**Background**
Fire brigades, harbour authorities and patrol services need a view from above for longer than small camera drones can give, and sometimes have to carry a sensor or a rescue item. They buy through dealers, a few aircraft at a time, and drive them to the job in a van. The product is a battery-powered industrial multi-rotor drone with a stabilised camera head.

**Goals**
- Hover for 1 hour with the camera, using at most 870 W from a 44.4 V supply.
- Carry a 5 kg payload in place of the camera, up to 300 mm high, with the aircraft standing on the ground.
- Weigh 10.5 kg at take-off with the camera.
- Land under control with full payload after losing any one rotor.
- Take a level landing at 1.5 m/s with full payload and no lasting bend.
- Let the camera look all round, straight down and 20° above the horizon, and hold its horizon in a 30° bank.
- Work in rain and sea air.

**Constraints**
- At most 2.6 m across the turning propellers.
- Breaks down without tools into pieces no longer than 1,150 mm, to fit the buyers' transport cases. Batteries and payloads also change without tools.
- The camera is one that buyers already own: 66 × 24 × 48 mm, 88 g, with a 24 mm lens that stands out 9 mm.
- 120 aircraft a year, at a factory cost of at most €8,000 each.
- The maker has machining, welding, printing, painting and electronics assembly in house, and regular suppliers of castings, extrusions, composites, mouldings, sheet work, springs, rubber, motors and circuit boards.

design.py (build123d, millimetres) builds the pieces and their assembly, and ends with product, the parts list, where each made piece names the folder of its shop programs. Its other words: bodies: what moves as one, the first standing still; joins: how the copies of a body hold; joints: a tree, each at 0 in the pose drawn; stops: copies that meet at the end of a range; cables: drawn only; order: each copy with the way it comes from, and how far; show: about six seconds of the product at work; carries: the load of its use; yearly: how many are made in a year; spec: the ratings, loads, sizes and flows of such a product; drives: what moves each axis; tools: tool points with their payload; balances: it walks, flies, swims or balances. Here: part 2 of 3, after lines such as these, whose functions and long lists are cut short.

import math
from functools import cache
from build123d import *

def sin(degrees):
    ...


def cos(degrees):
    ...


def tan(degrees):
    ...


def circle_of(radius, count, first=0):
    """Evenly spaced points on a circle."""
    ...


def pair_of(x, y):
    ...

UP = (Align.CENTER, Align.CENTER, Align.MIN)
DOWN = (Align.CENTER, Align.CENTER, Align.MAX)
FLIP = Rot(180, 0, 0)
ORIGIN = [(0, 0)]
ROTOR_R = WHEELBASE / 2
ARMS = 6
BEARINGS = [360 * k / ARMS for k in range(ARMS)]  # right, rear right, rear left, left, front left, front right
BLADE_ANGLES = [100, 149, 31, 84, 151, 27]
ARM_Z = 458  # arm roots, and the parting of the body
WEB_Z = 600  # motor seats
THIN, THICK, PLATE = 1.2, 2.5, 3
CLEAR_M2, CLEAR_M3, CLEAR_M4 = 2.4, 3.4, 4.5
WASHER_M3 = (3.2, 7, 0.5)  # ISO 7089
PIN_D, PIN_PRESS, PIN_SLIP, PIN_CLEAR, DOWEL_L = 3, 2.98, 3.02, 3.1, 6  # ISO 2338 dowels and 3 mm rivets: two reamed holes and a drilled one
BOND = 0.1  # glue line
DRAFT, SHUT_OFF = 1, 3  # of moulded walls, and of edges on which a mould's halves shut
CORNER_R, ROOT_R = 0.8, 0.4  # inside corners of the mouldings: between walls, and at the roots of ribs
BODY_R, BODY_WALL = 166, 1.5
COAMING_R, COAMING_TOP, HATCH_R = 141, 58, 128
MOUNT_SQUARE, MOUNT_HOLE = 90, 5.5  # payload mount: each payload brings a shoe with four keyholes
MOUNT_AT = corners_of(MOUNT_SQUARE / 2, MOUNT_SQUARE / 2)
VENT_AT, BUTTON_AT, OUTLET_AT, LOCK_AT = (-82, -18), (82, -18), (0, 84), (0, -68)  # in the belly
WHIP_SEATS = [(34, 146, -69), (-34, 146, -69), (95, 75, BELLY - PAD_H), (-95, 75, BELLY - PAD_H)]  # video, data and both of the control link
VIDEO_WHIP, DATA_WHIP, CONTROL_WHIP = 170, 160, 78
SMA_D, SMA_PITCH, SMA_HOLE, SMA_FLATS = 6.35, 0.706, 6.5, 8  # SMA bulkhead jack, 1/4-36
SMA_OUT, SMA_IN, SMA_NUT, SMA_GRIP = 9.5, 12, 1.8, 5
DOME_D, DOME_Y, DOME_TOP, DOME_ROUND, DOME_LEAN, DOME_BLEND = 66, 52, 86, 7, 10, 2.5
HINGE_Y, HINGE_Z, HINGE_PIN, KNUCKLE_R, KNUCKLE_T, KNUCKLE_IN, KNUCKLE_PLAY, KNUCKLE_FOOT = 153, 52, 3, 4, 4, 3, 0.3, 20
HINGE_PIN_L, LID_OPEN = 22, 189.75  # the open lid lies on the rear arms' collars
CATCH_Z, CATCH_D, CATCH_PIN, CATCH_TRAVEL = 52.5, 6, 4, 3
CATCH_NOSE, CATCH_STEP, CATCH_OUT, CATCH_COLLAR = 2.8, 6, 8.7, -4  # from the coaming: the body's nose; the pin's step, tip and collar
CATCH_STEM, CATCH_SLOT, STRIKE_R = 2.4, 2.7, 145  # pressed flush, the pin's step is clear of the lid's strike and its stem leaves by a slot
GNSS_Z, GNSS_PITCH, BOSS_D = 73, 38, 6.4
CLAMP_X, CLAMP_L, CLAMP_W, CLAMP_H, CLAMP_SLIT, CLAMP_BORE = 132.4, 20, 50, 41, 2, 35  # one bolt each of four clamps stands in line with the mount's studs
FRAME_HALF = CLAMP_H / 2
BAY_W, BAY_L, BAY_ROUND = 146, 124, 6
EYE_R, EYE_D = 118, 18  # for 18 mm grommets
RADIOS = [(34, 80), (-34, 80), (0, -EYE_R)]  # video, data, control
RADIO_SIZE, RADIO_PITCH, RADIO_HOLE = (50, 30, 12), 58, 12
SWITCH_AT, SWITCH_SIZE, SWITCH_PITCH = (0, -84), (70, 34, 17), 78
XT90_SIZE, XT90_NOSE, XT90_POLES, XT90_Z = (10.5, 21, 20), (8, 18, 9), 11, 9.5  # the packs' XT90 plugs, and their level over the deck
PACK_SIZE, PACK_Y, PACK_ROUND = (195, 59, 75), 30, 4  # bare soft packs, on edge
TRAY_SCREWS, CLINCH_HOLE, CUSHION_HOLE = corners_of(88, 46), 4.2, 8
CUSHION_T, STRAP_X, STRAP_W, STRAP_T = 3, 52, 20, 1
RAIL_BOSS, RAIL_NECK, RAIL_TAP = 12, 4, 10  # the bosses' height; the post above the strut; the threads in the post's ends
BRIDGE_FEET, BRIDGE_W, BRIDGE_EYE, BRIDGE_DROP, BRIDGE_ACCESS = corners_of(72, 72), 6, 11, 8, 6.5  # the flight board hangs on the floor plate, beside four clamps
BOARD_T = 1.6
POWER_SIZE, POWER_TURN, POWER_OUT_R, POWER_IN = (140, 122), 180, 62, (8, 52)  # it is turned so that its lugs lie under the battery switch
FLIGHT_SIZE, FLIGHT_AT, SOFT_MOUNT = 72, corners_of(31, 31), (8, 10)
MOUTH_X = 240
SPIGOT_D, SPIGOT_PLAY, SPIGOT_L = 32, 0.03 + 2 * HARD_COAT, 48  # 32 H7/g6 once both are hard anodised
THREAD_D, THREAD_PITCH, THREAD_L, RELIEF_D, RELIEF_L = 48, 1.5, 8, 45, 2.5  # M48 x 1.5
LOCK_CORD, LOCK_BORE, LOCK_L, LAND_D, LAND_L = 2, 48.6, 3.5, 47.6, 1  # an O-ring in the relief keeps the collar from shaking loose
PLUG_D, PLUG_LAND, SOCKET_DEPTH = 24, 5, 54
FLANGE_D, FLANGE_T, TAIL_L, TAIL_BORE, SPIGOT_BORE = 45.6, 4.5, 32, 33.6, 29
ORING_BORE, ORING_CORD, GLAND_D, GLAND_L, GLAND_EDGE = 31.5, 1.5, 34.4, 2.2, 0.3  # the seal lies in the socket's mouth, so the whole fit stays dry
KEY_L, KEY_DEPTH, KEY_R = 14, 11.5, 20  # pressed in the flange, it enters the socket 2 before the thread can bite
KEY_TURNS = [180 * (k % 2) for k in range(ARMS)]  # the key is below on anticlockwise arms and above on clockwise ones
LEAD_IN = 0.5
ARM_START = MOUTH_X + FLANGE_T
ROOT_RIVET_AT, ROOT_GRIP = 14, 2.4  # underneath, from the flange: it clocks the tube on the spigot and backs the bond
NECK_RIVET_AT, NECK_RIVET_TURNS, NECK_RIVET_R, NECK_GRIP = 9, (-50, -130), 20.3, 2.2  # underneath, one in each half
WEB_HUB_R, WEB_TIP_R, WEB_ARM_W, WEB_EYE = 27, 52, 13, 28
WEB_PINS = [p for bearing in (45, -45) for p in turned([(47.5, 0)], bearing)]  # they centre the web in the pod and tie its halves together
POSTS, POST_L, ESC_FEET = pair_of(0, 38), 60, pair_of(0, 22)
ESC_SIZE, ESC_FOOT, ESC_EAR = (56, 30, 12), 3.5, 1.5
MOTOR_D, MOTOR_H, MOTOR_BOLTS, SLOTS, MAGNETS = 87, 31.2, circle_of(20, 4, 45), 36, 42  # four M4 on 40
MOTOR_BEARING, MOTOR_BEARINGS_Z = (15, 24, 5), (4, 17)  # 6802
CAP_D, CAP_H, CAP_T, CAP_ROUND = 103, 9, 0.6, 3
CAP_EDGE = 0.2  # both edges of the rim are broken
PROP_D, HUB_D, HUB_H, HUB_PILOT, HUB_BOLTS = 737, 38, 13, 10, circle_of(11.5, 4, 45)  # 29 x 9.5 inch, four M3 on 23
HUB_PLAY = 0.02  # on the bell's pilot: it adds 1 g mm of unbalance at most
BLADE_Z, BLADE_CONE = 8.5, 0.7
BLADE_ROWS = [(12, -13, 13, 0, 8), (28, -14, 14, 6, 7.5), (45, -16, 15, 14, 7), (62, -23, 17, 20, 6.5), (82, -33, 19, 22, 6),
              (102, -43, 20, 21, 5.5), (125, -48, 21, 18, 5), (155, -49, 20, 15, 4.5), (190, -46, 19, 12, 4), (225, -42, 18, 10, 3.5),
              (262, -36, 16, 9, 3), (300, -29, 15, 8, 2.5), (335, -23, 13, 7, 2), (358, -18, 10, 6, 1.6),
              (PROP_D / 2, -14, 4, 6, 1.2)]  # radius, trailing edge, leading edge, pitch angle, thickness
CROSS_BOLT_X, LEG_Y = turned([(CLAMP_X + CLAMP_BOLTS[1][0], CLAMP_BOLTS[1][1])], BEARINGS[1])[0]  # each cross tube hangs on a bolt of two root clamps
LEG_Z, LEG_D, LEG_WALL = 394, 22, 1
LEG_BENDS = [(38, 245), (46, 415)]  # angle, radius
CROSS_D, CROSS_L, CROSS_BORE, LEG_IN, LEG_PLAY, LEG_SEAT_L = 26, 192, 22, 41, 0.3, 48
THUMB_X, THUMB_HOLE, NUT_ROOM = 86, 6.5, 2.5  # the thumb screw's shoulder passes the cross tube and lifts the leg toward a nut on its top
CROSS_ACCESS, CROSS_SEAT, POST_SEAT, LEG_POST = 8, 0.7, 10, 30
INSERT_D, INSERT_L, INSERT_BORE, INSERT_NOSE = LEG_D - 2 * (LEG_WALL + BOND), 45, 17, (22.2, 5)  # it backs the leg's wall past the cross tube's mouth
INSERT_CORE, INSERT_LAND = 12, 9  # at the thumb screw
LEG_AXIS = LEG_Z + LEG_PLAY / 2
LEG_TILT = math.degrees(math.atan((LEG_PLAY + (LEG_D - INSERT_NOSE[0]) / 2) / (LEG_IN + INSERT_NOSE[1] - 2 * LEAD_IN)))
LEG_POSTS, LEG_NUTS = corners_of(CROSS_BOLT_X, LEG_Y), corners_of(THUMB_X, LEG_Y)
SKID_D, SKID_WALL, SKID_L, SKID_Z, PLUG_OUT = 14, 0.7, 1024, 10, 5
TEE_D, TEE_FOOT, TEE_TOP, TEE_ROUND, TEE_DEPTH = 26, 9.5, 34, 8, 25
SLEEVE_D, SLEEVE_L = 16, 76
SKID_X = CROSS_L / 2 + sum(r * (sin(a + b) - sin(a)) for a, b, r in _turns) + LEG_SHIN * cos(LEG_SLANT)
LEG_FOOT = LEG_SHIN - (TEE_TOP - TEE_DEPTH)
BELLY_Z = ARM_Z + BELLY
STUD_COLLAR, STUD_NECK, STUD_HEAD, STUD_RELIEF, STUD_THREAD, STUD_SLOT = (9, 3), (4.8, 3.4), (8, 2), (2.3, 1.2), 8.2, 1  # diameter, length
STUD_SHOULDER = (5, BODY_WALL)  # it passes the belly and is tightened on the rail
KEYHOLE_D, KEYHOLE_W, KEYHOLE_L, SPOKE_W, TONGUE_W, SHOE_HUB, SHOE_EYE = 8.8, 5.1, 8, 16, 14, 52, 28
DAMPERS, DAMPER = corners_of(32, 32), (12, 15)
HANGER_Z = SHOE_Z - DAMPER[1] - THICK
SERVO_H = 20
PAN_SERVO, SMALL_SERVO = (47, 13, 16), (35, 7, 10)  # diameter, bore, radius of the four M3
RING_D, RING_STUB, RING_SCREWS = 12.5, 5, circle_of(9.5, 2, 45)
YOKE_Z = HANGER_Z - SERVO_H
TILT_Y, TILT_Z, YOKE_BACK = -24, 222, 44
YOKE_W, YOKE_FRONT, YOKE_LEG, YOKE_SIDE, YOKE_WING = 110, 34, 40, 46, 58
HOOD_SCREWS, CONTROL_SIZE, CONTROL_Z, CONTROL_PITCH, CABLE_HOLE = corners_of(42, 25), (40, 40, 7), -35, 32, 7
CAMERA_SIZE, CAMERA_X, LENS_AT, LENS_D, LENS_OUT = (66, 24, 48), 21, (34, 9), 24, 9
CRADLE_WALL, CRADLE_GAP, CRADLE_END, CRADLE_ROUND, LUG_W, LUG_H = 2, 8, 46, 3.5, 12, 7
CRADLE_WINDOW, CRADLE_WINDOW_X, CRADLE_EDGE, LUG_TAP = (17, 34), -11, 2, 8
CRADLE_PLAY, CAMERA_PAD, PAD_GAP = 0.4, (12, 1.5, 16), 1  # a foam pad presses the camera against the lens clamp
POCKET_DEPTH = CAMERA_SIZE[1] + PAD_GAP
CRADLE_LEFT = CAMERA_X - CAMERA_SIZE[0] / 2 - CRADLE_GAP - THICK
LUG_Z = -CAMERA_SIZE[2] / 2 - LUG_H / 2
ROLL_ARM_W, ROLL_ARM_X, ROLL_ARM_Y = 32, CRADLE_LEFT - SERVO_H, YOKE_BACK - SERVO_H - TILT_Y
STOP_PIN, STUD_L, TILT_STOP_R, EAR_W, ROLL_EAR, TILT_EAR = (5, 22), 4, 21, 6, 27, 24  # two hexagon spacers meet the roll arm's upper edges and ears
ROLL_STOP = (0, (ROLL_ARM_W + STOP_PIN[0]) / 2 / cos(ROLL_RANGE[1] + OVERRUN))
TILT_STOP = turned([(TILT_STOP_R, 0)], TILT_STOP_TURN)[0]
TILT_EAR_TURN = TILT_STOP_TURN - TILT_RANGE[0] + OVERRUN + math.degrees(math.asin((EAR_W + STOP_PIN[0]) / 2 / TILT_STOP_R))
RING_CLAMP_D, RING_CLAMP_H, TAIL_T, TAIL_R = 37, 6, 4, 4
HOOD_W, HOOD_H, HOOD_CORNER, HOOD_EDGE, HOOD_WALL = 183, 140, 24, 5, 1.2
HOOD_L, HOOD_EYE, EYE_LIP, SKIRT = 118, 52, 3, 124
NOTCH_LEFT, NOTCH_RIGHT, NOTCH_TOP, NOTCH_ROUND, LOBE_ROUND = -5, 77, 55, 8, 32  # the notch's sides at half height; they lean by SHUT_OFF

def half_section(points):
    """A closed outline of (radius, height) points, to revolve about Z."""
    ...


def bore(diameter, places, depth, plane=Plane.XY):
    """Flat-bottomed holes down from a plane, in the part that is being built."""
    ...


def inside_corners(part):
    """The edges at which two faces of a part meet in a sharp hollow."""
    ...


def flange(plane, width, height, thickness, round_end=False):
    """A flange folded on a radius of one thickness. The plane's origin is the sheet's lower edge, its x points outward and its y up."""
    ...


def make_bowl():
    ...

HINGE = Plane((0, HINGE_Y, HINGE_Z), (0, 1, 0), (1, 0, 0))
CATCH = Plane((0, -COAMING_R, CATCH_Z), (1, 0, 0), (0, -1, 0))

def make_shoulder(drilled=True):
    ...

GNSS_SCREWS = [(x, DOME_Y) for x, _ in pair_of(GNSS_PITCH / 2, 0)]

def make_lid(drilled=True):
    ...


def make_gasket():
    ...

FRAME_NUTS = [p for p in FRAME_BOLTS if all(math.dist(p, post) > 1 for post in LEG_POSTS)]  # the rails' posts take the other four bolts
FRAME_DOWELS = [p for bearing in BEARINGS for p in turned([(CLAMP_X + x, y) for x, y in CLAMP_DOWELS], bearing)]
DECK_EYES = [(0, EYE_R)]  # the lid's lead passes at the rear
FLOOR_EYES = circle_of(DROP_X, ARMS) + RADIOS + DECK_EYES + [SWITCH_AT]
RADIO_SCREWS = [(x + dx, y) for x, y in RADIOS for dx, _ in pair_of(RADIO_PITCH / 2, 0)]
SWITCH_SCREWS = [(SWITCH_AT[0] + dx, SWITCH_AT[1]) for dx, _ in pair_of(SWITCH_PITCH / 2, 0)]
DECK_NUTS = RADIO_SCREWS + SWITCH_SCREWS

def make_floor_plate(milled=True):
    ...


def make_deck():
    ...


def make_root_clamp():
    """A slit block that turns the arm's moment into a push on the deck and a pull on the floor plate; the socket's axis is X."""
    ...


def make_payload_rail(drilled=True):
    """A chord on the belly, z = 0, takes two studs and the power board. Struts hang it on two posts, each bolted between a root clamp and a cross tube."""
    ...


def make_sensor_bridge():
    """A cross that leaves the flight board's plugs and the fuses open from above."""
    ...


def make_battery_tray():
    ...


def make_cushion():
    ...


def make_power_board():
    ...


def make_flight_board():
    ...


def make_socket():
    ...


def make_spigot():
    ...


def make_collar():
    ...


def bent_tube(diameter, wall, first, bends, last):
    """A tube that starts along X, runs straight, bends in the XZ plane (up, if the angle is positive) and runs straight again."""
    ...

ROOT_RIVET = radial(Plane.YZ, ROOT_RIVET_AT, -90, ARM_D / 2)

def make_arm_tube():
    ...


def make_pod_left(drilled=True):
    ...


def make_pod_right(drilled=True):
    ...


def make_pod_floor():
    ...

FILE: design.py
def make_motor_web():
    with BuildPart() as web:
        with BuildSketch() as plan:
            Circle(WEB_HUB_R)
            for bearing in 45, 135:
                SlotOverall(2 * WEB_TIP_R, WEB_ARM_W, rotation=bearing)
            SlotCenterToCenter(2 * POSTS[0][1], WEB_ARM_W - 3, rotation=90)
            fillet([v for v in plan.vertices() if abs(math.hypot(v.X, v.Y) - WEB_HUB_R) < 0.01 and abs(v.Y) > 1], 2)
        extrude(amount=-PLATE)
        for diameter, places in (WEB_EYE, [(0, 0)]), (CLEAR_M4, MOTOR_BOLTS), (3, POSTS + ESC_FEET), (PIN_PRESS, WEB_PINS):
            bore(diameter, places, PLATE)
    return web.part


def make_rain_cap():
    """Its top lies at z = 0 and its skirt points up, as it comes off the mandrel."""
    with BuildPart() as cap:
        Cylinder(CAP_D / 2, CAP_H, align=UP)
        fillet(cap.edges().sort_by(Axis.Z)[0], CAP_ROUND)
        offset(amount=-CAP_T, openings=cap.faces().sort_by(Axis.Z)[-1])
        chamfer(cap.edges().group_by(Axis.Z)[-1], CAP_EDGE)
        for diameter, places in (HUB_PILOT + 0.2, [(0, 0)]), (CLEAR_M3, HUB_BOLTS):
            bore(diameter, places, CAP_T, Plane.XY.offset(CAP_T))
    return cap.part


def make_clamp_plate():
    with BuildPart() as plate:
        Cylinder(HUB_D / 2, THIN, align=UP)
        bore(CLEAR_M3, HUB_BOLTS, THIN, Plane.XY.offset(THIN))
    return plate.part


# ======== Landing gear

def make_cross_tube():
    """Its axis is Z; the thumb screws enter from +X."""
    end, seat = CROSS_L / 2, (LEG_D + LEG_PLAY) / 2
    half = [(CROSS_BORE / 2, end - LEG_SEAT_L), (seat, end - LEG_SEAT_L), (seat, end - LEAD_IN), (seat + LEAD_IN, end), (CROSS_D / 2 - LEAD_IN, end), (CROSS_D / 2, end - LEAD_IN)]
    with BuildPart() as tube:
        revolve(half_section(half + [(r, -z) for r, z in reversed(half)]), Axis.Z)
        for diameter, depth in (CLEAR_M3, CROSS_D), (CROSS_ACCESS, (CROSS_D + CROSS_BORE) / 2):  # the bolts' heads bear on the far wall
            bore(diameter, pair_of(0, CROSS_BOLT_X), depth, Plane.YZ.offset(CROSS_D / 2))
        for diameter, x in (POST_SEAT, CROSS_BOLT_X), (CROSS_ACCESS, THUMB_X):  # seats of the rails' posts and of the nuts
            bore(diameter, pair_of(0, x), CROSS_SEAT, Plane.YZ.offset(CROSS_SEAT - CROSS_D / 2))
        for diameter, depth in (CLINCH_HOLE, CROSS_D), (THUMB_HOLE, CROSS_D / 2):
            bore(diameter, pair_of(0, THUMB_X), depth, Plane.YZ.offset(CROSS_D / 2))
    return tube.part


LEG_HOLE_X = THUMB_X - (CROSS_L / 2 - LEG_IN)


def make_leg():
    with BuildPart() as leg:
        add(bent_tube(LEG_D, LEG_WALL, LEG_IN, [(-angle, radius) for angle, radius in LEG_BENDS], LEG_FOOT))
        bore(CLEAR_M3, [(LEG_HOLE_X, 0)], LEG_D, Plane.XY.offset(LEG_D / 2))
    return leg.part


def make_leg_insert():
    """Bonded in the leg's upper end, z = 0: it keeps the tube round, and its nose bears in the cross tube."""
    r, (nose, length), low, high = INSERT_D / 2, INSERT_NOSE, LEG_HOLE_X - INSERT_LAND / 2, LEG_HOLE_X + INSERT_LAND / 2
    with BuildPart() as insert:
        revolve(half_section([(INSERT_BORE / 2, -length), (nose / 2 - 2 * LEAD_IN, -length), (nose / 2, 2 * LEAD_IN - length), (nose / 2, 0), (r, 0),
                              (r, INSERT_L - LEAD_IN), (r - LEAD_IN, INSERT_L), (INSERT_BORE / 2, INSERT_L),
                              (INSERT_BORE / 2, high), (INSERT_CORE / 2, high), (INSERT_CORE / 2, low), (INSERT_BORE / 2, low)]), Axis.Z)
        bore(CLEAR_M3, [(0, LEG_HOLE_X)], 2 * r, Plane.YZ.offset(r))
    return insert.part


def make_tee():
    """The leg enters along Z, and the skid passes along Y in its sleeve."""
    with BuildPart() as tee:
        with Locations((0, 0, -TEE_FOOT)):
            Cylinder(TEE_D / 2, TEE_FOOT + TEE_TOP, align=UP)
        fillet(tee.edges().sort_by(Axis.Z)[0], TEE_ROUND)
        bore(LEG_D + 2 * BOND, [(0, 0)], TEE_DEPTH, Plane.XY.offset(TEE_TOP))
        chamfer(tee.edges().group_by(Axis.Z)[-1], LEAD_IN)
        bore(SLEEVE_D + 2 * BOND, [(0, 0)], 2 * TEE_D, Plane.XZ.offset(TEE_D))
    return tee.part


SLEEVE_WALL = (SLEEVE_D - SKID_D) / 2 - BOND


def make_skid_sleeve():
    """It spreads the tee's load along the skid."""
    with BuildPart() as sleeve:
        with BuildSketch():
            Circle(SLEEVE_D / 2)
            Circle(SLEEVE_D / 2 - SLEEVE_WALL, mode=Mode.SUBTRACT)
        extrude(amount=SLEEVE_L / 2, both=True)
    return sleeve.part


def make_skid():
    with BuildPart() as skid:
        with BuildSketch():
            Circle(SKID_D / 2)
            Circle(SKID_D / 2 - SKID_WALL, mode=Mode.SUBTRACT)
        extrude(amount=SKID_L / 2, both=True)
    return skid.part


# ======== Gimbal

def servo_bolts(servo, first=45):
    return circle_of(servo[2], 4, first)


def make_mount_stud():
    (collar, a), (neck, b), (head, c), (relief, d), (shoulder, e) = STUD_COLLAR, STUD_NECK, STUD_HEAD, STUD_RELIEF, STUD_SHOULDER
    with BuildPart() as stud:
        revolve(half_section([(0, STUD_THREAD), (1.1, STUD_THREAD), (1.5, STUD_THREAD - 0.4), (1.5, e + d), (relief / 2, e + d), (relief / 2, e), (shoulder / 2, e), (shoulder / 2, 0),
                              (collar / 2, 0), (collar / 2, -a), (neck / 2, -a), (neck / 2, -a - b), (head / 2, -a - b), (head / 2, LEAD_IN - a - b - c), (head / 2 - LEAD_IN, -a - b - c), (0, -a - b - c)]), Axis.Z)
        with Locations((0, 0, -a - b - c)):
            Box(2 * head, STUD_SLOT, STUD_SLOT, align=UP, mode=Mode.SUBTRACT)
    return stud.part


def make_gimbal_shoe():
    with BuildPart() as shoe:
        with BuildSketch():
            Circle(SHOE_HUB / 2)
            for bearing in 45, 135:
                SlotCenterToCenter(MOUNT_SQUARE * math.sqrt(2), SPOKE_W, rotation=bearing)
            SlotCenterPoint((0, LOCK_AT[1] / 2), LOCK_AT, TONGUE_W)
            with Locations(*[(x, y + KEYHOLE_L / 2) for x, y in MOUNT_AT]):
                SlotCenterToCenter(KEYHOLE_L, SPOKE_W + 2, rotation=90)
                SlotCenterToCenter(KEYHOLE_L, KEYHOLE_W, rotation=90, mode=Mode.SUBTRACT)
        extrude(amount=PLATE)
        for diameter, places in (KEYHOLE_D, [(x, y + KEYHOLE_L) for x, y in MOUNT_AT]), (SHOE_EYE, [(0, 0)]), (CLEAR_M3, DAMPERS), (3, [LOCK_AT]):
            bore(diameter, places, PLATE, Plane.XY.offset(PLATE))
    return shoe.part


def make_pan_hanger():
    with BuildPart() as hanger:
        with BuildSketch():
            Circle(PAN_SERVO[0] / 2)
            for bearing in 45, 135:
                SlotCenterToCenter(2 * math.hypot(*DAMPERS[0]), TONGUE_W, rotation=bearing)
        extrude(amount=THICK)
        for diameter, places in (RING_D + 0.3, [(0, 0)]), (CLEAR_M3, DAMPERS + servo_bolts(PAN_SERVO, 0)), (2, RING_SCREWS):
            bore(diameter, places, THICK, Plane.XY.offset(THICK))
    return hanger.part


YOKE_DROP = YOKE_Z - TILT_Z
CONTROL_SCREWS = pair_of(CONTROL_PITCH / 2, 0)
CONTROL_FACE = Plane((-YOKE_W / 2 - THICK, 0, CONTROL_Z), (0, 1, 0), (1, 0, 0))
ROLL_FACE = Plane((0, YOKE_BACK, -YOKE_DROP), (1, 0, 0), (0, -1, 0))


def yoke_top():
    with BuildSketch() as top:
        with Locations((0, (YOKE_BACK - THICK - YOKE_FRONT) / 2)):
            RectangleRounded(YOKE_W, YOKE_BACK - THICK + YOKE_FRONT, BAY_ROUND)
        with Locations(*pair_of(36, 0)):
            SlotOverall(30, 18, rotation=90, mode=Mode.SUBTRACT)
        with Locations(*servo_bolts(PAN_SERVO)):
            Circle(CLEAR_M3 / 2, mode=Mode.SUBTRACT)
        Circle(CABLE_HOLE / 2, mode=Mode.SUBTRACT)
    return top.sketch


def make_pan_yoke():
    """Its top lies at z = 0; the leg at the rear carries the roll motor, the wing on the left the controller."""
    with BuildPart() as yoke:
        extrude(yoke_top(), -THICK)
        add(flange(Plane((0, YOKE_BACK - THICK, 0), (0, 1, 0), (-1, 0, 0)), YOKE_LEG, YOKE_DROP, THICK, round_end=True))
        add(flange(Plane((-YOKE_W / 2, 0, 0), (-1, 0, 0), (0, -1, 0)), YOKE_SIDE, YOKE_WING, THICK))
        bore(CLINCH_HOLE, HOOD_SCREWS, THICK)
        bore(CLEAR_M3, CONTROL_SCREWS, THICK, CONTROL_FACE)
        bore(CLEAR_M3, servo_bolts(SMALL_SERVO), THICK, ROLL_FACE)
        bore(CABLE_HOLE, [(0, 0), (0, YOKE_DROP / 2)], THICK, ROLL_FACE)
        bore(3, [ROLL_STOP], THICK, ROLL_FACE)
    return yoke.part


TILT_FACE = Plane((ROLL_ARM_X, 0, 0), (0, 1, 0), (1, 0, 0))
ARM_FACE = Plane((0, ROLL_ARM_Y - THICK, 0), (1, 0, 0), (0, -1, 0))


def make_roll_arm():
    """Built round the point where roll and tilt cross."""
    start = ROLL_ARM_X + THICK
    with BuildPart() as arm:
        with BuildSketch(ARM_FACE):
            Circle(ROLL_ARM_W / 2)
            Rectangle(-start, ROLL_ARM_W, align=(Align.MAX, Align.CENTER))
            with Locations((0, ROLL_ARM_W / 2)):
                Rectangle(ROLL_EAR, EAR_W, align=(Align.MIN, Align.MAX))
        extrude(amount=-THICK)
        add(flange(Plane((start, ROLL_ARM_Y, 0), (-1, 0, 0), (0, 0, 1)), ROLL_ARM_W, ROLL_ARM_Y, THICK, round_end=True))
        with BuildSketch(TILT_FACE):
            Rectangle(TILT_EAR, EAR_W, rotation=TILT_EAR_TURN, align=(Align.MIN, Align.CENTER))
        extrude(amount=-THICK)
        for face in ARM_FACE, TILT_FACE:
            bore(CLEAR_M3, servo_bolts(SMALL_SERVO), THICK, face)
            bore(CABLE_HOLE, [(0, 0)], THICK, face)
    return arm.part


CAMERA_FRONT = Plane.XZ.offset(CAMERA_SIZE[1] / 2)
CRADLE_FACE = Plane.YZ.offset(CRADLE_LEFT + THICK)


def cradle_outline():
    half = CAMERA_SIZE[2] / 2 + CRADLE_WALL
    with BuildSketch() as outline:
        with Locations(((CRADLE_LEFT + CRADLE_END) / 2, 0)):
            Rectangle(CRADLE_END - CRADLE_LEFT, 2 * half)
        with Locations((LENS_AT[0], LUG_Z)):
            Rectangle(LUG_W, LUG_H)
        fillet([v for v in outline.vertices() if abs(v.Y + half) < 0.01 and CRADLE_LEFT < v.X < CRADLE_END], CRADLE_ROUND)
        fillet(outline.vertices().group_by(Axis.X)[0], CRADLE_EDGE)
    return outline.sketch


def make_cradle():
    depth, height = POCKET_DEPTH, CAMERA_SIZE[2] + CRADLE_PLAY
    with BuildPart() as cradle:
        extrude(CAMERA_FRONT * cradle_outline(), -depth - CRADLE_WALL)
        with BuildSketch(CAMERA_FRONT):
            with Locations((CRADLE_LEFT + THICK, 0)):
                RectangleRounded(2 * CRADLE_END, height, CRADLE_ROUND, align=(Align.MIN, Align.CENTER))
        extrude(amount=-depth, mode=Mode.SUBTRACT)
        with BuildSketch(Plane.XZ):
            with Locations((CRADLE_WINDOW_X, 0)):
                RectangleRounded(*CRADLE_WINDOW, CRADLE_ROUND)
        extrude(amount=-depth, mode=Mode.SUBTRACT)
        bore(CLEAR_M3, servo_bolts(SMALL_SERVO), THICK, CRADLE_FACE)
        bore(CABLE_HOLE, [(0, 0)], THICK, CRADLE_FACE)
        bore(3, [TILT_STOP], 2 * THICK, CRADLE_FACE.offset(THICK))
        bore(3, [(LENS_AT[0], LUG_Z)], LUG_TAP, CAMERA_FRONT)
        bore(2.5, [(LENS_AT[0], LUG_Z)], LUG_TAP + 1.5, CAMERA_FRONT)
    return cradle.part


def make_lens_clamp():
    """A ring round the lens whose tail is screwed to the cradle. It lies on the camera's face, z = 0."""
    tail = (0, LUG_Z - LENS_AT[1])
    slope = math.degrees(math.asin((RING_CLAMP_D / 2 - TAIL_R) / -tail[1]))
    with BuildPart() as clamp:
        Cylinder(RING_CLAMP_D / 2, RING_CLAMP_H, align=UP)
        chamfer(clamp.edges().sort_by(Axis.Z)[-1], 2)
        with BuildSketch():
            a, b = (RING_CLAMP_D / 2 - BOND) * Vector(cos(slope), -sin(slope)), Vector(tail) + TAIL_R * Vector(cos(slope), -sin(slope))
            with BuildLine():
                Polyline((-b.X, b.Y), (-a.X, a.Y), a, b)
                ThreePointArc(b, (0, tail[1] - TAIL_R), (-b.X, b.Y))
            make_face()
        extrude(amount=TAIL_T)
        bore(LENS_D + 0.6, [(0, 0)], RING_CLAMP_H, Plane.XY.offset(RING_CLAMP_H))
        bore(CLEAR_M3, [tail], TAIL_T, Plane.XY.offset(TAIL_T))
    return clamp.part


@cache
def hood_skin(inset=0):
    """The hood as a solid. Its ceiling lies at z = 0."""
    with BuildPart() as skin:
        with BuildSketch(Plane.XY.offset(HOOD_WALL - HOOD_H)):
            RectangleRounded(HOOD_W - 2 * inset, HOOD_L - 2 * inset, HOOD_CORNER - inset)
        extrude(amount=HOOD_H - inset, taper=DRAFT)
        fillet(skin.edges().group_by(Axis.Z)[-1], HOOD_EDGE - inset)
    return skin.part


@cache
def hood_hem():
    """All that lies under the hood's lower edge: the rounded lobe, the camera's notch and the cheek."""
    foot, far, lean = HOOD_WALL - HOOD_H + 0.5, HOOD_W, (HOOD_H - NOTCH_TOP) / 2 * tan(SHUT_OFF)
    left, under = -HOOD_W / 2 - 1, -HOOD_H - 60
    with BuildPart() as hem:
        for top, way in (-NOTCH_TOP, 1), (-SKIRT, -1):  # the front is cut higher than the back
            with BuildSketch(Plane.XZ) as cut:
                with BuildLine():
                    RadiusArc((left, foot + LOBE_ROUND * 0.8), (left + LOBE_ROUND, foot), -LOBE_ROUND)
                    Polyline((left, foot + LOBE_ROUND * 0.8), (-far, foot + LOBE_ROUND * 0.8), (-far, under), (far, under), (far, foot), (NOTCH_RIGHT + lean, foot),
                             (NOTCH_RIGHT - lean, top), (NOTCH_LEFT + lean, top), (NOTCH_LEFT - lean, foot), (left + LOBE_ROUND, foot))
                make_face()
                if way > 0:
                    fillet(cut.vertices().group_by(Axis.Y)[-1], NOTCH_ROUND)
                    fillet(cut.vertices().sort_by_distance((NOTCH_LEFT, foot))[0], LOBE_ROUND)
            extrude(amount=way * far, dir=(0, -1, 0))
        with BuildPart():  # the cheek's round end
            with BuildSketch(Plane.YZ):
                with Locations((0, foot + LOBE_ROUND * 0.6)):
                    Rectangle(2 * far, HOOD_L / 2, align=(Align.CENTER, Align.MAX))
                with Locations((0, foot + 3)):
                    RectangleRounded(HOOD_L + 2, HOOD_H, LOBE_ROUND, align=(Align.CENTER, Align.MIN), mode=Mode.SUBTRACT)
            extrude(amount=far)
            split(bisect_by=Plane((NOTCH_RIGHT - NOTCH_ROUND, 0, -SKIRT), z_dir=(cos(2 * SHUT_OFF), 0, -sin(2 * SHUT_OFF))), keep=Keep.TOP)
    return hem.part


def make_hood():
    with BuildPart() as hood:
        add(hood_skin())
        with Locations((0, 0, HOOD_WALL)):  # a lip keeps rain from the pan motor
            Cylinder(HOOD_EYE / 2 + HOOD_WALL, EYE_LIP, align=UP)
        fillet(inside_corners(hood), CORNER_R)
        add(hood_skin(HOOD_WALL), mode=Mode.SUBTRACT)
        add(hood_hem(), mode=Mode.SUBTRACT)
        for diameter, places in (HOOD_EYE, [(0, 0)]), (CLEAR_M3, HOOD_SCREWS):
            bore(diameter, places, 2 * EYE_LIP, Plane.XY.offset(HOOD_WALL + EYE_LIP))
    return hood.part

def make_propeller(clockwise=False):
    """Bought. The blades lie along X."""
    with BuildPart() as blade:
        for radius, trailing, leading, angle, thickness in BLADE_ROWS:
            chord, camber = leading - trailing, min(angle, 10) * (leading - trailing) / 400
            with BuildSketch(Plane((radius, 0, BLADE_Z + radius * tan(BLADE_CONE)), (0, cos(angle), sin(angle)), (1, 0, 0))):
                with BuildLine():
                    for side in 1, -1:
                        Bezier(*[(leading - chord * s, camber * 5 * s * (1 - s) + side * thickness * t) for s, t in ((0, 0), (0, 0.75), (0.5, 0.55), (1, 0))])
                make_face()
        loft()
    with BuildPart() as propeller:
        Cylinder(HUB_D / 2, HUB_H, align=UP, rotation=(0, 0, 90))
        with PolarLocations(0, 2):
            add(blade.part.mirror(Plane.XZ) if clockwise else blade.part)
        for diameter, places in (HUB_PILOT + HUB_PLAY, [(0, 0)]), (3.2, HUB_BOLTS):
            bore(diameter, places, HUB_H, Plane.XY.offset(HUB_H))
    return propeller.part


# ======== Bought parts

def hex_pocket(across, top, depth):
    with BuildPart() as pocket:
        with BuildSketch(Plane.XY.offset(top)):
            RegularPolygon(across / 2, 6, major_radius=False)
        extrude(amount=-depth)
    return pocket.part


def shank(d, length):
    return [(d / 2, 0), (d / 2, 0.12 * d - length), (0.38 * d, -length), (0, -length)]


def make_button_screw(d, length):
    """ISO 7380"""
    r, k = 0.95 * d, 0.55 * d
    with BuildPart() as screw:
        with BuildSketch(Plane.XZ):
            with BuildLine():
                Polyline((r, 0.15 * k), (r, 0), *shank(d, length), (0, k), (0.39 * d, k))
                RadiusArc((0.39 * d, k), (r, 0.15 * k), r)
            make_face()
        revolve(axis=Axis.Z)
        add(hex_pocket(0.64 * d, k, 0.6 * k), mode=Mode.SUBTRACT)
    return screw.part


def make_cap_screw(d, length):
    """ISO 4762"""
    r, key = {2: (1.9, 1.5), 3: (2.75, 2.5)}[d]
    with BuildPart() as screw:
        revolve(half_section([(0, d), (0.92 * r, d), (r, 0.9 * d), (r, 0), *shank(d, length)]), Axis.Z)
        add(hex_pocket(key, d, 0.55 * d), mode=Mode.SUBTRACT)
    return screw.part


def make_tapping_screw():
    """Pan head, 2.9 x 9.5"""
    with BuildPart() as screw:
        revolve(half_section([(0, 2.4), (1.8, 2.4), (2.75, 1.4), (2.75, 0), (1.45, 0), (1.45, -7.2), (0.3, -9.5), (0, -9.5)]), Axis.Z)
        with Locations((0, 0, 2.4)):
            Box(3, 0.6, 1.3, align=DOWN, mode=Mode.SUBTRACT)
            Box(0.6, 3, 1.3, align=DOWN, mode=Mode.SUBTRACT)
    return screw.part


LEG_THUMB_L, GIMBAL_THUMB_L = 25, 10


def make_thumb_screw(length):
    """DIN 464 M3"""
    with BuildPart() as screw:
        revolve(half_section([(0, 7.5), (5.7, 7.5), (6, 7.2), (6, 5.3), (5.7, 5), (3, 5), (3, 0), *shank(3, length)]), Axis.Z)
    return screw.part


def make_washer(inside, outside, thickness):
    with BuildPart() as washer:
        Cylinder(outside / 2, thickness, align=UP)
        bore(inside, [(0, 0)], thickness, Plane.XY.offset(thickness))
    return washer.part


SPACER_TAP = 8


def make_hexagon(d, across, height, stud=0):
    """Nuts and spacers: a hexagon on z = 0, tapped through, or tapped at the top with a stud below."""
    with BuildPart() as nut:
        add(hex_pocket(across, height, height))
        if stud:
            Cylinder(d / 2, stud, align=DOWN)
        bore(d, [(0, 0)], SPACER_TAP if stud else height, Plane.XY.offset(height))
    return nut.part


def make_clinch_nut():
    with BuildPart() as nut:
        revolve(half_section([(1.5, -0.9), (CLINCH_HOLE / 2, -0.9), (CLINCH_HOLE / 2, 0), (3.15, 0), (3.15, 1.5), (1.5, 1.5)]), Axis.Z)
    return nut.part


def make_standoff(length):
    with BuildPart() as standoff:
        Cylinder(CLINCH_HOLE / 2, length, align=UP)
        bore(3, ORIGIN, length, Plane.XY.offset(length))
    return standoff.part


def make_dowel(d, length):
    with BuildPart() as pin:
        Cylinder(d / 2, length, align=UP)
        chamfer(pin.edges().filter_by(GeomType.CIRCLE), d / 10)
    return pin.part


def make_rivet(grip):
    r, head, height = PIN_D / 2, 0.875 * PIN_D, 0.6 * PIN_D
    with BuildPart() as rivet:
        with BuildSketch(Plane.XZ):
            with BuildLine():
                Polyline((head, 0), (r, 0), (r, -grip), (head, -grip))
                TangentArc((0, height), (head, 0), tangent=(1, 0))
                TangentArc((0, -grip - height), (head, -grip), tangent=(1, 0))
                Line((0, height), (0, -grip - height))
            make_face()
        revolve(axis=Axis.Z)
    return rivet.part


KNURL = 0.08  # the mean of crests and roots, over the hole


def make_hinge_pin():
    with BuildPart() as pin:
        add(make_dowel(HINGE_PIN, HINGE_PIN_L))
        with Locations((0, 0, HINGE_PIN_L - LEAD_IN)):
            Cylinder((HINGE_PIN + KNURL) / 2, HINGE_PIN, align=DOWN)
    return pin.part


def make_oring(inside, cord):
    with BuildPart() as ring:
        Torus((inside + cord) / 2, cord / 2)
    return ring.part


def make_grommet():
    """Its flange lies on the plate, z = 0, and its barb snaps under it."""
    r = EYE_D / 2
    with BuildPart() as grommet:
        revolve(half_section([(r - 1.5, 1.5), (r + 1, 1.5), (r + 2, 0.5), (r + 2, 0), (r, 0), (r, -THIN), (r + 0.7, -THIN), (r - 0.5, -THIN - 1.5), (r - 1.5, -THIN - 1.5)]), Axis.Z)
    return grommet.part


BOBBIN_TAP = 4.5


def make_bobbin(diameter, height):
    """A rubber mount with an M3 nut bonded into each end."""
    r = diameter / 2
    with BuildPart() as bobbin:
        revolve(half_section([(0, BOBBIN_TAP), (1.5, BOBBIN_TAP), (1.5, 0), (r, 0), (r, 2), (0.8 * r, height / 2), (r, height - 2), (r, height),
                              (1.5, height), (1.5, height - BOBBIN_TAP), (0, height - BOBBIN_TAP)]), Axis.Z)
    return bobbin.part


PLUG_BACK, RECEPTACLE_BACK = -SPIGOT_L + 14, -SOCKET_DEPTH - 16


def make_arm_plug():
    r, tip = PLUG_D / 2 - BOND / 2, -SPIGOT_L
    with BuildPart() as plug:
        revolve(half_section([(0, PLUG_BACK), (r, PLUG_BACK), (r, tip), (r + 2, tip), (r + 2, tip - 2), (8, tip - 2), (8, tip - 8), (5, tip - 8), (5, tip - 11), (2.5, tip - 11),
                              (2.5, tip - 14), (2, tip - 15), (0, tip - 15)]), Axis.Z)
    return plug.part


def make_arm_receptacle():
    r, seat, tip = PLUG_D / 2 - BOND / 2, -SOCKET_DEPTH, -SPIGOT_L
    with BuildPart() as receptacle:
        revolve(half_section([(0, RECEPTACLE_BACK), (r, RECEPTACLE_BACK), (r, seat), (r + 3, seat), (r + 3, seat + 3.5), (8.6, seat + 3.5), (8.02, seat + 2.5), (8.02, tip - 8.5),
                              (5.02, tip - 8.5), (5.02, tip - 11.5), (2.52, tip - 11.5), (2.52, tip - 15.5), (0, tip - 15.5)]), Axis.Z)
    return receptacle.part


def make_motor_base():
    seat, (low, high), width = MOTOR_BEARING[1] / 2, MOTOR_BEARINGS_Z, MOTOR_BEARING[2]
    with BuildPart() as base:
        revolve(half_section([(seat, 0), (28, 0), (28, 11), (27, 11), (27, 19), (25.5, 19), (25.5, 5.5), (14, 5.5), (14, high + width), (seat, high + width),
                              (seat, high), (seat - 1, high), (seat - 1, low + width), (seat, low + width)]), Axis.Z)
        bore(4, MOTOR_BOLTS, 5.5, Plane.XY.offset(5.5))
        bore(9, circle_of(20, 4), 5.5, Plane.XY.offset(5.5))
    return base.part


def make_motor_stator():
    with BuildPart() as stator:
        with BuildSketch(Plane.XY.offset(11)):
            Circle(30)
            Circle(27, mode=Mode.SUBTRACT)
            with PolarLocations(34.5, SLOTS):
                Rectangle(10, 2.4)
            with PolarLocations(39.4, SLOTS):
                Rectangle(1.2, 5.6)
        extrude(amount=8)
        with PolarLocations(34.6, SLOTS):  # the coils
            with Locations((0, 0, 15)):
                Box(7.6, 4.8, 12)
    return stator.part


BELL_ROOF, BELL_HUB, BELL_BORE = 25, 23, MOTOR_D / 2 - 1.2


def make_motor_bell():
    r, shaft, (low, high), width = MOTOR_D / 2, MOTOR_BEARING[0] / 2, MOTOR_BEARINGS_Z, MOTOR_BEARING[2]
    with BuildPart() as bell:
        revolve(half_section([(0, MOTOR_H + 7), (HUB_PILOT / 2 - LEAD_IN, MOTOR_H + 7), (HUB_PILOT / 2, MOTOR_H + 6), (HUB_PILOT / 2, MOTOR_H), (17, MOTOR_H), (17, 27.5), (r - 2, 27), (r, BELL_ROOF),
                              (r, 7), (BELL_BORE, 7), (BELL_BORE, BELL_ROOF), (17, BELL_ROOF), (17, BELL_HUB), (8.9, BELL_HUB), (8.9, high + width), (shaft, high + width),
                              (shaft, low), (8.9, low), (8.9, 1.5), (5, 1.5), (5, BELL_ROOF), (0, BELL_ROOF)]), Axis.Z)
        bore(3, HUB_BOLTS, MOTOR_H - BELL_HUB, Plane.XY.offset(MOTOR_H))
        bore(17, circle_of(29, 8), 5, Plane.XY.offset(BELL_ROOF + 4))
    return bell.part


def make_motor_magnets():
    with BuildPart() as magnets:
        with BuildSketch(Plane.XY.offset(10)):
            Circle(BELL_BORE)
            Circle(BELL_BORE - 0.3, mode=Mode.SUBTRACT)
            with PolarLocations(41.3, MAGNETS):
                Rectangle(1.6, 4.8)
        extrude(amount=10)
    return magnets.part


def make_bearing_ring(outer):
    inside, outside, width = MOTOR_BEARING
    a, b = (9, outside / 2) if outer else (inside / 2, 8.95)
    with BuildPart() as ring:
        revolve(half_section([(a, 0), (b, 0), (b, width), (a, width)]), Axis.Z)
    return ring.part


def make_speed_controller():
    length, width, height = ESC_SIZE
    with BuildPart() as esc:
        with BuildSketch(Plane.XY.offset(-ESC_FOOT)):
            RectangleRounded(length, width, 3)
        extrude(amount=-height)
        with BuildSketch(Plane.XY.offset(-ESC_FOOT)):  # ears of the heat plate
            SlotCenterToCenter(2 * ESC_FEET[0][1], 9, rotation=90)
        extrude(amount=-ESC_EAR)
        with Locations(*ESC_FEET):
            Cylinder(3.2, ESC_FOOT, align=DOWN)
        with Locations((0, 0, -ESC_FOOT)):
            with GridLocations(0, 4, 1, 5):
                Box(length - 6, 1.2, 2.5, align=UP)
        bore(CLEAR_M3, ESC_FEET, height)
    return esc.part


def make_battery():
    with BuildPart() as pack:
        Box(*PACK_SIZE, align=UP)
        fillet(pack.edges(), PACK_ROUND)
    return pack.part


def make_battery_connector():
    """An XT90 plug; its nose lies under z = 0."""
    with BuildPart() as connector:
        Box(*XT90_SIZE, align=UP)
        fillet(connector.edges().filter_by(Axis.Z), 2)
        Box(XT90_NOSE[0] + PORT_GRIP, *XT90_NOSE[1:], align=DOWN)
        chamfer(connector.edges().group_by(Axis.Z)[0], LEAD_IN)
    return connector.part


def make_strap():
    width, height = 2 * PACK_Y + PACK_SIZE[1], THIN + CUSHION_T + PACK_SIZE[2]
    with BuildPart() as strap:
        for grow, mode in (STRAP_T, Mode.ADD), (0, Mode.SUBTRACT):
            with BuildSketch(Plane.YZ) as loop:
                with Locations((0, height / 2)):
                    Rectangle(width + 2 * grow, height + 2 * grow)
                fillet(loop.vertices().group_by(Axis.Y)[-1], PACK_ROUND + grow)
                fillet(loop.vertices().group_by(Axis.Y)[0], 0.7 + grow)
            extrude(amount=STRAP_W / 2, both=True, mode=mode)
    return strap.part


CASE_PLUG, CASE_EAR = 5, 2


def deck_case(size, pitch, hole):
    """A case with an ear at each end. Its sockets point down through a hole in the deck."""
    with BuildPart() as case:
        with BuildSketch():
            RectangleRounded(*size[:2], 3)
        extrude(amount=size[2])
        Cylinder(hole / 2 - 1.5, CASE_PLUG, align=DOWN)
        with BuildSketch():
            SlotCenterToCenter(pitch, 9)
        extrude(amount=CASE_EAR)
        bore(CLEAR_M3, pair_of(pitch / 2, 0), CASE_EAR, Plane.XY.offset(CASE_EAR))
    return case.part


def make_radio(fins):
    length, width, height = RADIO_SIZE
    with BuildPart() as radio:
        add(deck_case(RADIO_SIZE, RADIO_PITCH, RADIO_HOLE))
        with Locations((0, 0, height)):
            with GridLocations(0, width / (fins + 1), 1, fins):
                Box(length - 8, 1.5, 3, align=UP)
    return radio.part


SWITCH_SOCKETS = [Pos(side * SWITCH_SIZE[0] / 2, 0, XT90_Z) * Rot(0, side * 90, 0) for side in (1, -1)]


def make_battery_switch():
    with BuildPart() as switch:
        add(deck_case(SWITCH_SIZE, SWITCH_PITCH, EYE_D))
        with Locations(*SWITCH_SOCKETS):
            Box(*XT90_NOSE, align=DOWN, mode=Mode.SUBTRACT)
    return switch.part


def make_antenna_socket():
    """Its hexagon lies inside the body's wall, whose outer face is z = 0."""
    with BuildPart() as jack:
        add(hex_pocket(SMA_FLATS, BODY_WALL + 2, 2))
        revolve(half_section([(0, SMA_IN), (1.6, SMA_IN), (1.6, BODY_WALL), (SMA_D / 2, BODY_WALL), (SMA_D / 2, LEAD_IN - SMA_OUT), (SMA_D / 2 - LEAD_IN, -SMA_OUT), (0, -SMA_OUT)]), Axis.Z)
    return jack.part


def make_whip(length):
    """A rubber-sheathed dipole that hangs from its SMA plug, z = 0."""
    with BuildPart() as whip:
        revolve(half_section([(0, 0), (4.75, 0), (4.75, -12), (4, -16), (2.75, -length), (0, -length)]), Axis.Z)
        fillet(whip.edges().sort_by(Axis.Z)[0], 2)
        bore(SMA_D, ORIGIN, SMA_GRIP)
    return whip.part


def make_receiver():
    with BuildPart() as receiver:
        with BuildSketch():
            RectangleRounded(GNSS_PITCH + 8, 30, 4)
        extrude(amount=-BOARD_T)
        Box(25, 25, 6, align=UP)  # patch antenna
        Box(16, 18, BOARD_T + 2.5, align=DOWN)
        bore(3.2, pair_of(GNSS_PITCH / 2, 0), BOARD_T)
    return receiver.part


FITTING_THREAD, FITTING_TOP, PANEL_NUT_H = 9, 13, 5


def make_fitting(barrel, length):
    """Vent, button and outlet: an M12 x 1 neck above z = 0, a hexagon and a barrel below."""
    with BuildPart() as fitting:
        add(hex_pocket(16, 0, 2.5))
        Cylinder(6, FITTING_THREAD, align=UP)
        Cylinder(4.5, FITTING_TOP, align=UP)
        Cylinder(barrel / 2, length, align=DOWN)
        chamfer(fitting.edges().sort_by(Axis.Z)[0], LEAD_IN)
    return fitting.part


OUTLET_L, GIMBAL_LEAD_Z, BOOT_L = 9, -10.5, 18


def make_gimbal_plug():
    with BuildPart() as plug:
        with Locations((0, 0, -3)):
            Cylinder(8, 14, align=DOWN)
        with Locations(Pos(0, 0, GIMBAL_LEAD_Z) * Rot(90, 0, 0)):
            Cone(4.5, 3, BOOT_L, align=UP)
        bore(12, [(0, 0)], OUTLET_L)
    return plug.part


def make_catch_body():
    r, guide, floor = (CATCH_D + KNURL) / 2, CATCH_PIN / 2 + 0.04, CATCH_COLLAR - 1 - CATCH_TRAVEL
    with BuildPart() as body:
        revolve(half_section([(0, -13), (r - 0.4, -13), (r, -12), (r, 0), (r + 0.8, 0), (r + 0.8, CATCH_NOSE), (guide, CATCH_NOSE), (guide, CATCH_COLLAR),
                              (2.5, CATCH_COLLAR), (2.5, floor), (0, floor)]), Axis.Z)
    return body.part


def make_catch_pin():
    r, stem, edge = CATCH_PIN / 2, CATCH_STEM / 2, 0.2
    with BuildPart() as pin:
        revolve(half_section([(0, CATCH_COLLAR - 1), (2.46, CATCH_COLLAR - 1), (2.46, CATCH_COLLAR), (r, CATCH_COLLAR), (r, CATCH_STEP - edge), (r - edge, CATCH_STEP), (stem, CATCH_STEP),
                              (stem, CATCH_OUT - edge), (stem - edge, CATCH_OUT), (0, CATCH_OUT)]), Axis.Z)
    return pin.part


def make_skid_plug():
    with BuildPart() as plug:
        Cylinder(SKID_D / 2, PLUG_OUT, align=UP)
        fillet(plug.edges().sort_by(Axis.Z)[-1], 4)
        Cylinder(SKID_D / 2 - SKID_WALL + 0.1, 12, align=DOWN)
        chamfer(plug.edges().sort_by(Axis.Z)[0], 1)
    return plug.part


def make_cable_bush():
    r, inside = CABLE_HOLE / 2 + 0.2, RING_STUB / 2 - 0.15
    with BuildPart() as bush:
        revolve(half_section([(inside, 0.8), (r + 1, 0.8), (r + 1, 0), (r, 0), (r, 0.4 - THICK), (r - 0.4, -THICK), (inside, -THICK)]), Axis.Z)
    return bush.part


SERVO_TAP = 4.5


def make_servo_stator(servo):
    r, shaft = servo[0] / 2, servo[1] / 2 + 1.5
    with BuildPart() as stator:
        revolve(half_section([(shaft + 1.2, 0), (r, 0), (r, 5), (r - 3.5, 5), (r - 3.5, 14.5), (shaft, 14.5), (shaft, 1.5), (shaft + 1.2, 1.5)]), Axis.Z)
        bore(3, servo_bolts(servo), SERVO_TAP, Plane.XY.offset(SERVO_TAP))
    return stator.part


def make_servo_rotor(servo):
    r, inside = servo[0] / 2, servo[1] / 2
    shaft = inside + 1.47
    with BuildPart() as rotor:
        revolve(half_section([(inside, 0.5), (shaft + 1, 0.5), (shaft + 1, 1.45), (shaft, 1.45), (shaft, 14.55), (shaft + 1, 14.55), (shaft + 1, 15), (r - 3, 15), (r - 3, 5.5),
                              (r, 5.5), (r, SERVO_H - 1), (r - 1, SERVO_H), (inside, SERVO_H)]), Axis.Z)
        bore(3, servo_bolts(servo), SERVO_TAP, Plane.XY.offset(SERVO_H))
    return rotor.part


RING_FLANGE, RING_END = 2, -27


def make_slip_ring_body():
    with BuildPart() as ring:
        revolve(half_section([(0, RING_FLANGE), (12, RING_FLANGE), (12, 0), (RING_D / 2, 0), (RING_D / 2, -20), (RING_STUB / 2 + 0.03, -20), (RING_STUB / 2 + 0.03, -18),
                              (4.03, -18), (4.03, -4), (0, -4)]), Axis.Z)
        bore(CLEAR_M2, RING_SCREWS, RING_FLANGE, Plane.XY.offset(RING_FLANGE))
    return ring.part


def make_slip_ring_rotor():
    with BuildPart() as ring:
        revolve(half_section([(0, -4.05), (4, -4.05), (4, -17.95), (RING_STUB / 2, -17.95), (RING_STUB / 2, RING_END), (0, RING_END)]), Axis.Z)
    return ring.part


def make_gimbal_controller():
    with BuildPart() as case:
        with BuildSketch():
            RectangleRounded(*CONTROL_SIZE[:2], 3)
        extrude(amount=CONTROL_SIZE[2])
        bore(3, CONTROL_SCREWS, SERVO_TAP, Plane.XY.offset(SERVO_TAP))
    return case.part


def make_module(size):
    """The camera's sensor and the video encoder: flat cases that stand on y = 0."""
    with BuildPart() as module:
        Box(*size, align=(Align.CENTER, Align.MIN, Align.CENTER))
        fillet(module.edges().filter_by(Axis.Y), 2)
    return module.part


CAMERA_RIGHT, PORT, PORT_GRIP, PORT_Z, VIDEO_PLUG_L = CAMERA_X + CAMERA_SIZE[0] / 2, (7, 3, 6), 0.04, -2, 20


def make_camera():
    with BuildPart() as camera:
        with Locations((CAMERA_X, 0, 0)):
            Box(*CAMERA_SIZE)
        fillet(camera.edges(), 1.5)
        with BuildSketch(CAMERA_FRONT):  # status display and mode button
            with Locations((0.5, 10)):
                RectangleRounded(11, 20, 1.5)
            with Locations((0.5, -12)):
                Circle(4.5)
        extrude(amount=-0.8, mode=Mode.SUBTRACT)
        with Locations(Pos(CAMERA_RIGHT, 0, PORT_Z) * Rot(0, 90, 0)):
            Box(*PORT, align=DOWN, mode=Mode.SUBTRACT)
    return camera.part


def make_camera_pad():
    with BuildPart() as pad:
        Box(*CAMERA_PAD, align=(Align.CENTER, Align.MAX, Align.CENTER))
    return pad.part


def make_camera_lens():
    r = LENS_D / 2
    with BuildPart() as lens:
        with BuildSketch(Plane.XZ):
            with BuildLine():
                Polyline((0, LENS_OUT - 0.5), (0, 0), (r, 0), (r, LENS_OUT - 1), (r - 1, LENS_OUT), (r - 3, LENS_OUT), (r - 5, LENS_OUT - 3))
                TangentArc((0, LENS_OUT - 0.5), (r - 5, LENS_OUT - 3), tangent=(1, 0))
            make_face()
        revolve(axis=Axis.Z)
    return lens.part


def make_video_plug():
    with BuildPart() as plug:
        revolve(half_section([(0, 0), (4.5, 0), (4.5, 3), (10.5, 14), (10.5, VIDEO_PLUG_L - 1), (9.5, VIDEO_PLUG_L), (0, VIDEO_PLUG_L)]), Axis.Z)
        Box(PORT[0], PORT[1] + PORT_GRIP, PORT[2], align=DOWN)
    return plug.part


# ======== Places

CENTRE = Pos(0, 0, ARM_Z)
ARM_AT = [Rot(0, 0, bearing) * CENTRE for bearing in BEARINGS]
JOINT_AT = [arm * Pos(MOUTH_X, 0, 0) * Rot(0, 90, 0) for arm in ARM_AT]
KEYED_AT = [joint * Rot(0, 0, turn) for joint, turn in zip(JOINT_AT, KEY_TURNS)]
TUBE_AT = [arm * Pos(ARM_START, 0, 0) for arm in ARM_AT]
POD_AT = [Rot(0, 0, bearing) * Pos(ROTOR_R, 0, WEB_Z) for bearing in BEARINGS]
ROTOR_AT = [Pos(x, y, WEB_Z) * Rot(0, 0, angle) for (x, y), angle in zip(circle_of(ROTOR_R, ARMS), BLADE_ANGLES)]
TRAY_Z, DECK_Z = ARM_Z - FRAME_HALF, ARM_Z + FRAME_HALF
FLOOR_Z, RAIL_Z = TRAY_Z - THIN, BELLY_Z + BODY_WALL
POWER_Z, BRIDGE_Z = RAIL_Z + RAIL_BOSS, FLOOR_Z - BRIDGE_DROP
POWER_TOP, FLIGHT_TOP = POWER_Z + BOARD_T, BRIDGE_Z - SOFT_MOUNT[1]
FLIGHT_Z = FLIGHT_TOP - BOARD_T
RADIO_AT, SWITCH_PLACE = [Pos(*place, DECK_Z + THIN) for place in RADIOS], Pos(*SWITCH_AT, DECK_Z + THIN)
WHIP_AT = [CENTRE * Pos(*seat) for seat in WHIP_SEATS]
HUB_Z = MOTOR_H + CAP_T
SIDES = [Rot(0, 0, 0), Rot(0, 0, 180)]  # right, left
LEG_AT = [side * Pos(0, y, 0) for side in SIDES for y in (-LEG_Y, LEG_Y)]
LEG_SEATED = Pos(CROSS_L / 2, 0, LEG_AXIS) * Rot(0, -LEG_TILT, 0) * Pos(-LEG_IN, 0, 0)
THUMB_Z = (LEG_SEATED * Pos(LEG_HOLE_X, 0, -LEG_D / 2)).position.Z
SKID_AT = [side * Pos(SKID_X, 0, SKID_Z) * Rot(90, 0, 0) for side in SIDES]
YOKE_AT, CROSSING = Pos(0, 0, YOKE_Z), Pos(0, TILT_Y, TILT_Z)
PAN_AT = Pos(0, 0, HANGER_Z) * FLIP
ROLL_AT, TILT_AT = YOKE_AT * ROLL_FACE.location, CROSSING * TILT_FACE.location
POCKET_Y = POCKET_DEPTH - CAMERA_SIZE[1] / 2
LENS_PLACE = CROSSING * CAMERA_FRONT.location * Pos(*LENS_AT)


def at(points, z, part, down=False, frames=(Location(),)):
    """Copies of a part at points on one level of each frame; turned over if down."""
    return [frame * Pos(x, y, z) * (FLIP if down else Location()) * part for frame in frames for x, y in points]


if __name__ == "__main__":
    m3x5, m3x6, m3x8, m3x10, m3x20 = (make_button_screw(3, length) for length in (5, 6, 8, 10, 20))
    m4x8, m3x50, m2x4 = make_button_screw(4, 8), make_cap_screw(3, 50), make_cap_screw(2, 4)
    tapping, clinch_nut, washer, grommet = make_tapping_screw(), make_clinch_nut(), make_washer(*WASHER_M3), make_grommet()
    socket, spigot, collar, clamp, arm_tube = make_socket(), make_spigot(), make_collar(), make_root_clamp(), make_arm_tube()
    key, oring, plug, receptacle = make_dowel(PIN_D, KEY_L), make_oring(ORING_BORE, ORING_CORD), make_arm_plug(), make_arm_receptacle()
    pod_left, pod_right, pod_floor, web, esc = make_pod_left(), make_pod_right(), make_pod_floor(), make_motor_web(), make_speed_controller()
    base, stator, bell, magnets = make_motor_base(), make_motor_stator(), make_motor_bell(), make_motor_magnets()
    cap, clamp_plate, anticlockwise, clockwise = make_rain_cap(), make_clamp_plate(), make_propeller(), make_propeller(clockwise=True)
    cross_tube, leg, leg_insert, tee, skid, skid_plug = make_cross_tube(), make_leg(), make_leg_insert(), make_tee(), make_skid(), make_skid_plug()
    small_stator, small_rotor = make_servo_stator(SMALL_SERVO), make_servo_rotor(SMALL_SERVO)
    outer_ring, inner_ring, bush = make_bearing_ring(True), make_bearing_ring(False), make_cable_bush()
    dowel, root_rivet, neck_rivet, stop_pin, sleeve = make_dowel(PIN_D, DOWEL_L), make_rivet(ROOT_GRIP), make_rivet(NECK_GRIP), make_hexagon(3, *STOP_PIN, STUD_L), make_skid_sleeve()
    assembly = Compound(children=[
        CENTRE * make_bowl(),  # Body bowl-1
        CENTRE * make_shoulder(),  # Body shoulder-1
        CENTRE * make_lid(),  # Lid-1
        CENTRE * Pos(0, 0, COAMING_TOP) * make_gasket(),  # Lid gasket-1
        CENTRE * HINGE.location * Pos(0, 0, -HINGE_PIN_L / 2) * make_hinge_pin(),  # Hinge pin-1
        CENTRE * CATCH.location * make_catch_body(),  # Catch body-1
        CENTRE * CATCH.location * make_catch_pin(),  # Catch pin-1
        CENTRE * Pos(0, DOME_Y, GNSS_Z) * make_receiver(),  # Satellite receiver-1
        *at(GNSS_SCREWS, ARM_Z + GNSS_Z - BOARD_T, tapping, True),  # Receiver screw
        Pos(*VENT_AT, BELLY_Z) * make_fitting(15, 6),  # Vent-1
        Pos(*BUTTON_AT, BELLY_Z) * make_fitting(9, 5),  # Arming button-1
        Pos(*OUTLET_AT, BELLY_Z) * make_fitting(12, OUTLET_L),  # Payload outlet-1
        *at([VENT_AT, BUTTON_AT, OUTLET_AT], BELLY_Z + BODY_WALL, make_hexagon(12, 17, PANEL_NUT_H)),  # Panel nut
        *at(ORIGIN, 0, make_antenna_socket(), frames=WHIP_AT),  # Antenna socket
        *at(ORIGIN, -SMA_NUT, make_hexagon(SMA_D, SMA_FLATS, SMA_NUT), frames=WHIP_AT),  # Antenna nut
        WHIP_AT[0] * Pos(0, 0, SMA_GRIP - SMA_OUT) * make_whip(VIDEO_WHIP),  # Video antenna-1
        WHIP_AT[1] * Pos(0, 0, SMA_GRIP - SMA_OUT) * make_whip(DATA_WHIP),  # Data antenna-1
        *at(ORIGIN, SMA_GRIP - SMA_OUT, make_whip(CONTROL_WHIP), frames=WHIP_AT[2:]),  # Control antenna
        *at(pair_of(MOUNT_SQUARE / 2, 0), RAIL_Z, make_payload_rail()),  # Payload rail
        *at(MOUNT_AT, BELLY_Z, make_mount_stud()),  # Mount stud
        Pos(0, 0, POWER_Z) * Rot(0, 0, POWER_TURN) * make_power_board(),  # Power board-1
        *at(MOUNT_AT, POWER_TOP, m3x6),  # Power board screw
        Pos(0, 0, BRIDGE_Z) * make_sensor_bridge(),  # Sensor bridge-1
        *at(BRIDGE_FEET, BRIDGE_Z, make_standoff(BRIDGE_DROP)),  # Bridge standoff
        *at(BRIDGE_FEET, TRAY_Z, m3x6),  # Bridge screw
        *at(FLIGHT_AT, BRIDGE_Z + PLATE, m3x6),  # Soft mount screw
        *at(FLIGHT_AT, FLIGHT_TOP, make_bobbin(*SOFT_MOUNT)),  # Soft mount
        Pos(0, 0, FLIGHT_Z) * make_flight_board(),  # Flight board-1
        *at(FLIGHT_AT, FLIGHT_Z, m3x5, True),  # Flight board screw

        Pos(0, 0, FLOOR_Z) * make_floor_plate(),  # Floor plate-1
        *at(TRAY_SCREWS, FLOOR_Z, clinch_nut, True),  # Tray nut
        *at(FLOOR_EYES, TRAY_Z, grommet),  # Floor grommet
        *[arm * Pos(CLAMP_X, 0, 0) * clamp for arm in ARM_AT],  # Root clamp
        *at(FRAME_DOWELS, FLOOR_Z, dowel),  # Clamp dowel
        Pos(0, 0, DECK_Z) * make_deck(),  # Deck-1
        *at(DECK_NUTS, DECK_Z, clinch_nut, True),  # Deck nut
        Pos(*DECK_EYES[0], DECK_Z + THIN) * grommet,  # Deck grommet-1
        *at(FRAME_NUTS + LEG_POSTS, DECK_Z + THIN, m3x50),  # Frame bolt
        *at(FRAME_NUTS, FLOOR_Z, clinch_nut, True),  # Frame nut
        RADIO_AT[0] * make_radio(6),  # Video transmitter-1
        RADIO_AT[1] * make_radio(4),  # Data radio-1
        RADIO_AT[2] * make_radio(2),  # Control receiver-1
        *at(RADIO_SCREWS, DECK_Z + THIN + CASE_EAR, m3x5),  # Radio screw
        SWITCH_PLACE * make_battery_switch(),  # Battery switch-1
        *at(SWITCH_SCREWS, DECK_Z + THIN + CASE_EAR, m3x5),  # Switch screw
        *at(ORIGIN, 0, make_battery_connector(), frames=[SWITCH_PLACE * end for end in SWITCH_SOCKETS]),  # Battery connector
        Pos(0, 0, TRAY_Z) * make_battery_tray(),  # Battery tray-1
        *at(TRAY_SCREWS, TRAY_Z + THIN, m3x5),  # Tray screw
        Pos(0, 0, TRAY_Z + THIN) * make_cushion(),  # Battery cushion-1
        *at(pair_of(0, PACK_Y), TRAY_Z + THIN + CUSHION_T, make_battery()),  # Battery
        *at(pair_of(STRAP_X, 0), TRAY_Z, make_strap()),  # Battery strap

        *[joint * socket for joint in KEYED_AT],  # Arm socket
        *at([(KEY_R, 0)], FLANGE_T - KEY_L, key, frames=KEYED_AT),  # Arm key
        *[joint * receptacle for joint in JOINT_AT],  # Arm receptacle

        *at([(0, 0)], -THREAD_L - RELIEF_L / 2, make_oring(RELIEF_D, LOCK_CORD), frames=JOINT_AT),  # Collar lock ring
        *[joint * spigot for joint in KEYED_AT],  # Arm spigot
        *[joint * Pos(0, 0, -GLAND_L / 2) * oring for joint in JOINT_AT],  # Arm seal
        *[joint * plug for joint in JOINT_AT],  # Arm plug
        *[joint * collar for joint in JOINT_AT],  # Arm collar
        *[place * arm_tube for place in TUBE_AT],  # Arm tube
        *[place * ROOT_RIVET.location * root_rivet for place in TUBE_AT],  # Root rivet
        *[place * pod_left for place in POD_AT[:4]],  # Pod left half
        *[place * pod_left for place in POD_AT[4:]],  # Front pod left half
        *[place * pod_right for place in POD_AT[:4]],  # Pod right half
        *[place * pod_right for place in POD_AT[4:]],  # Front pod right half
        *[place * pod_floor for place in POD_AT[:4]],  # Pod floor
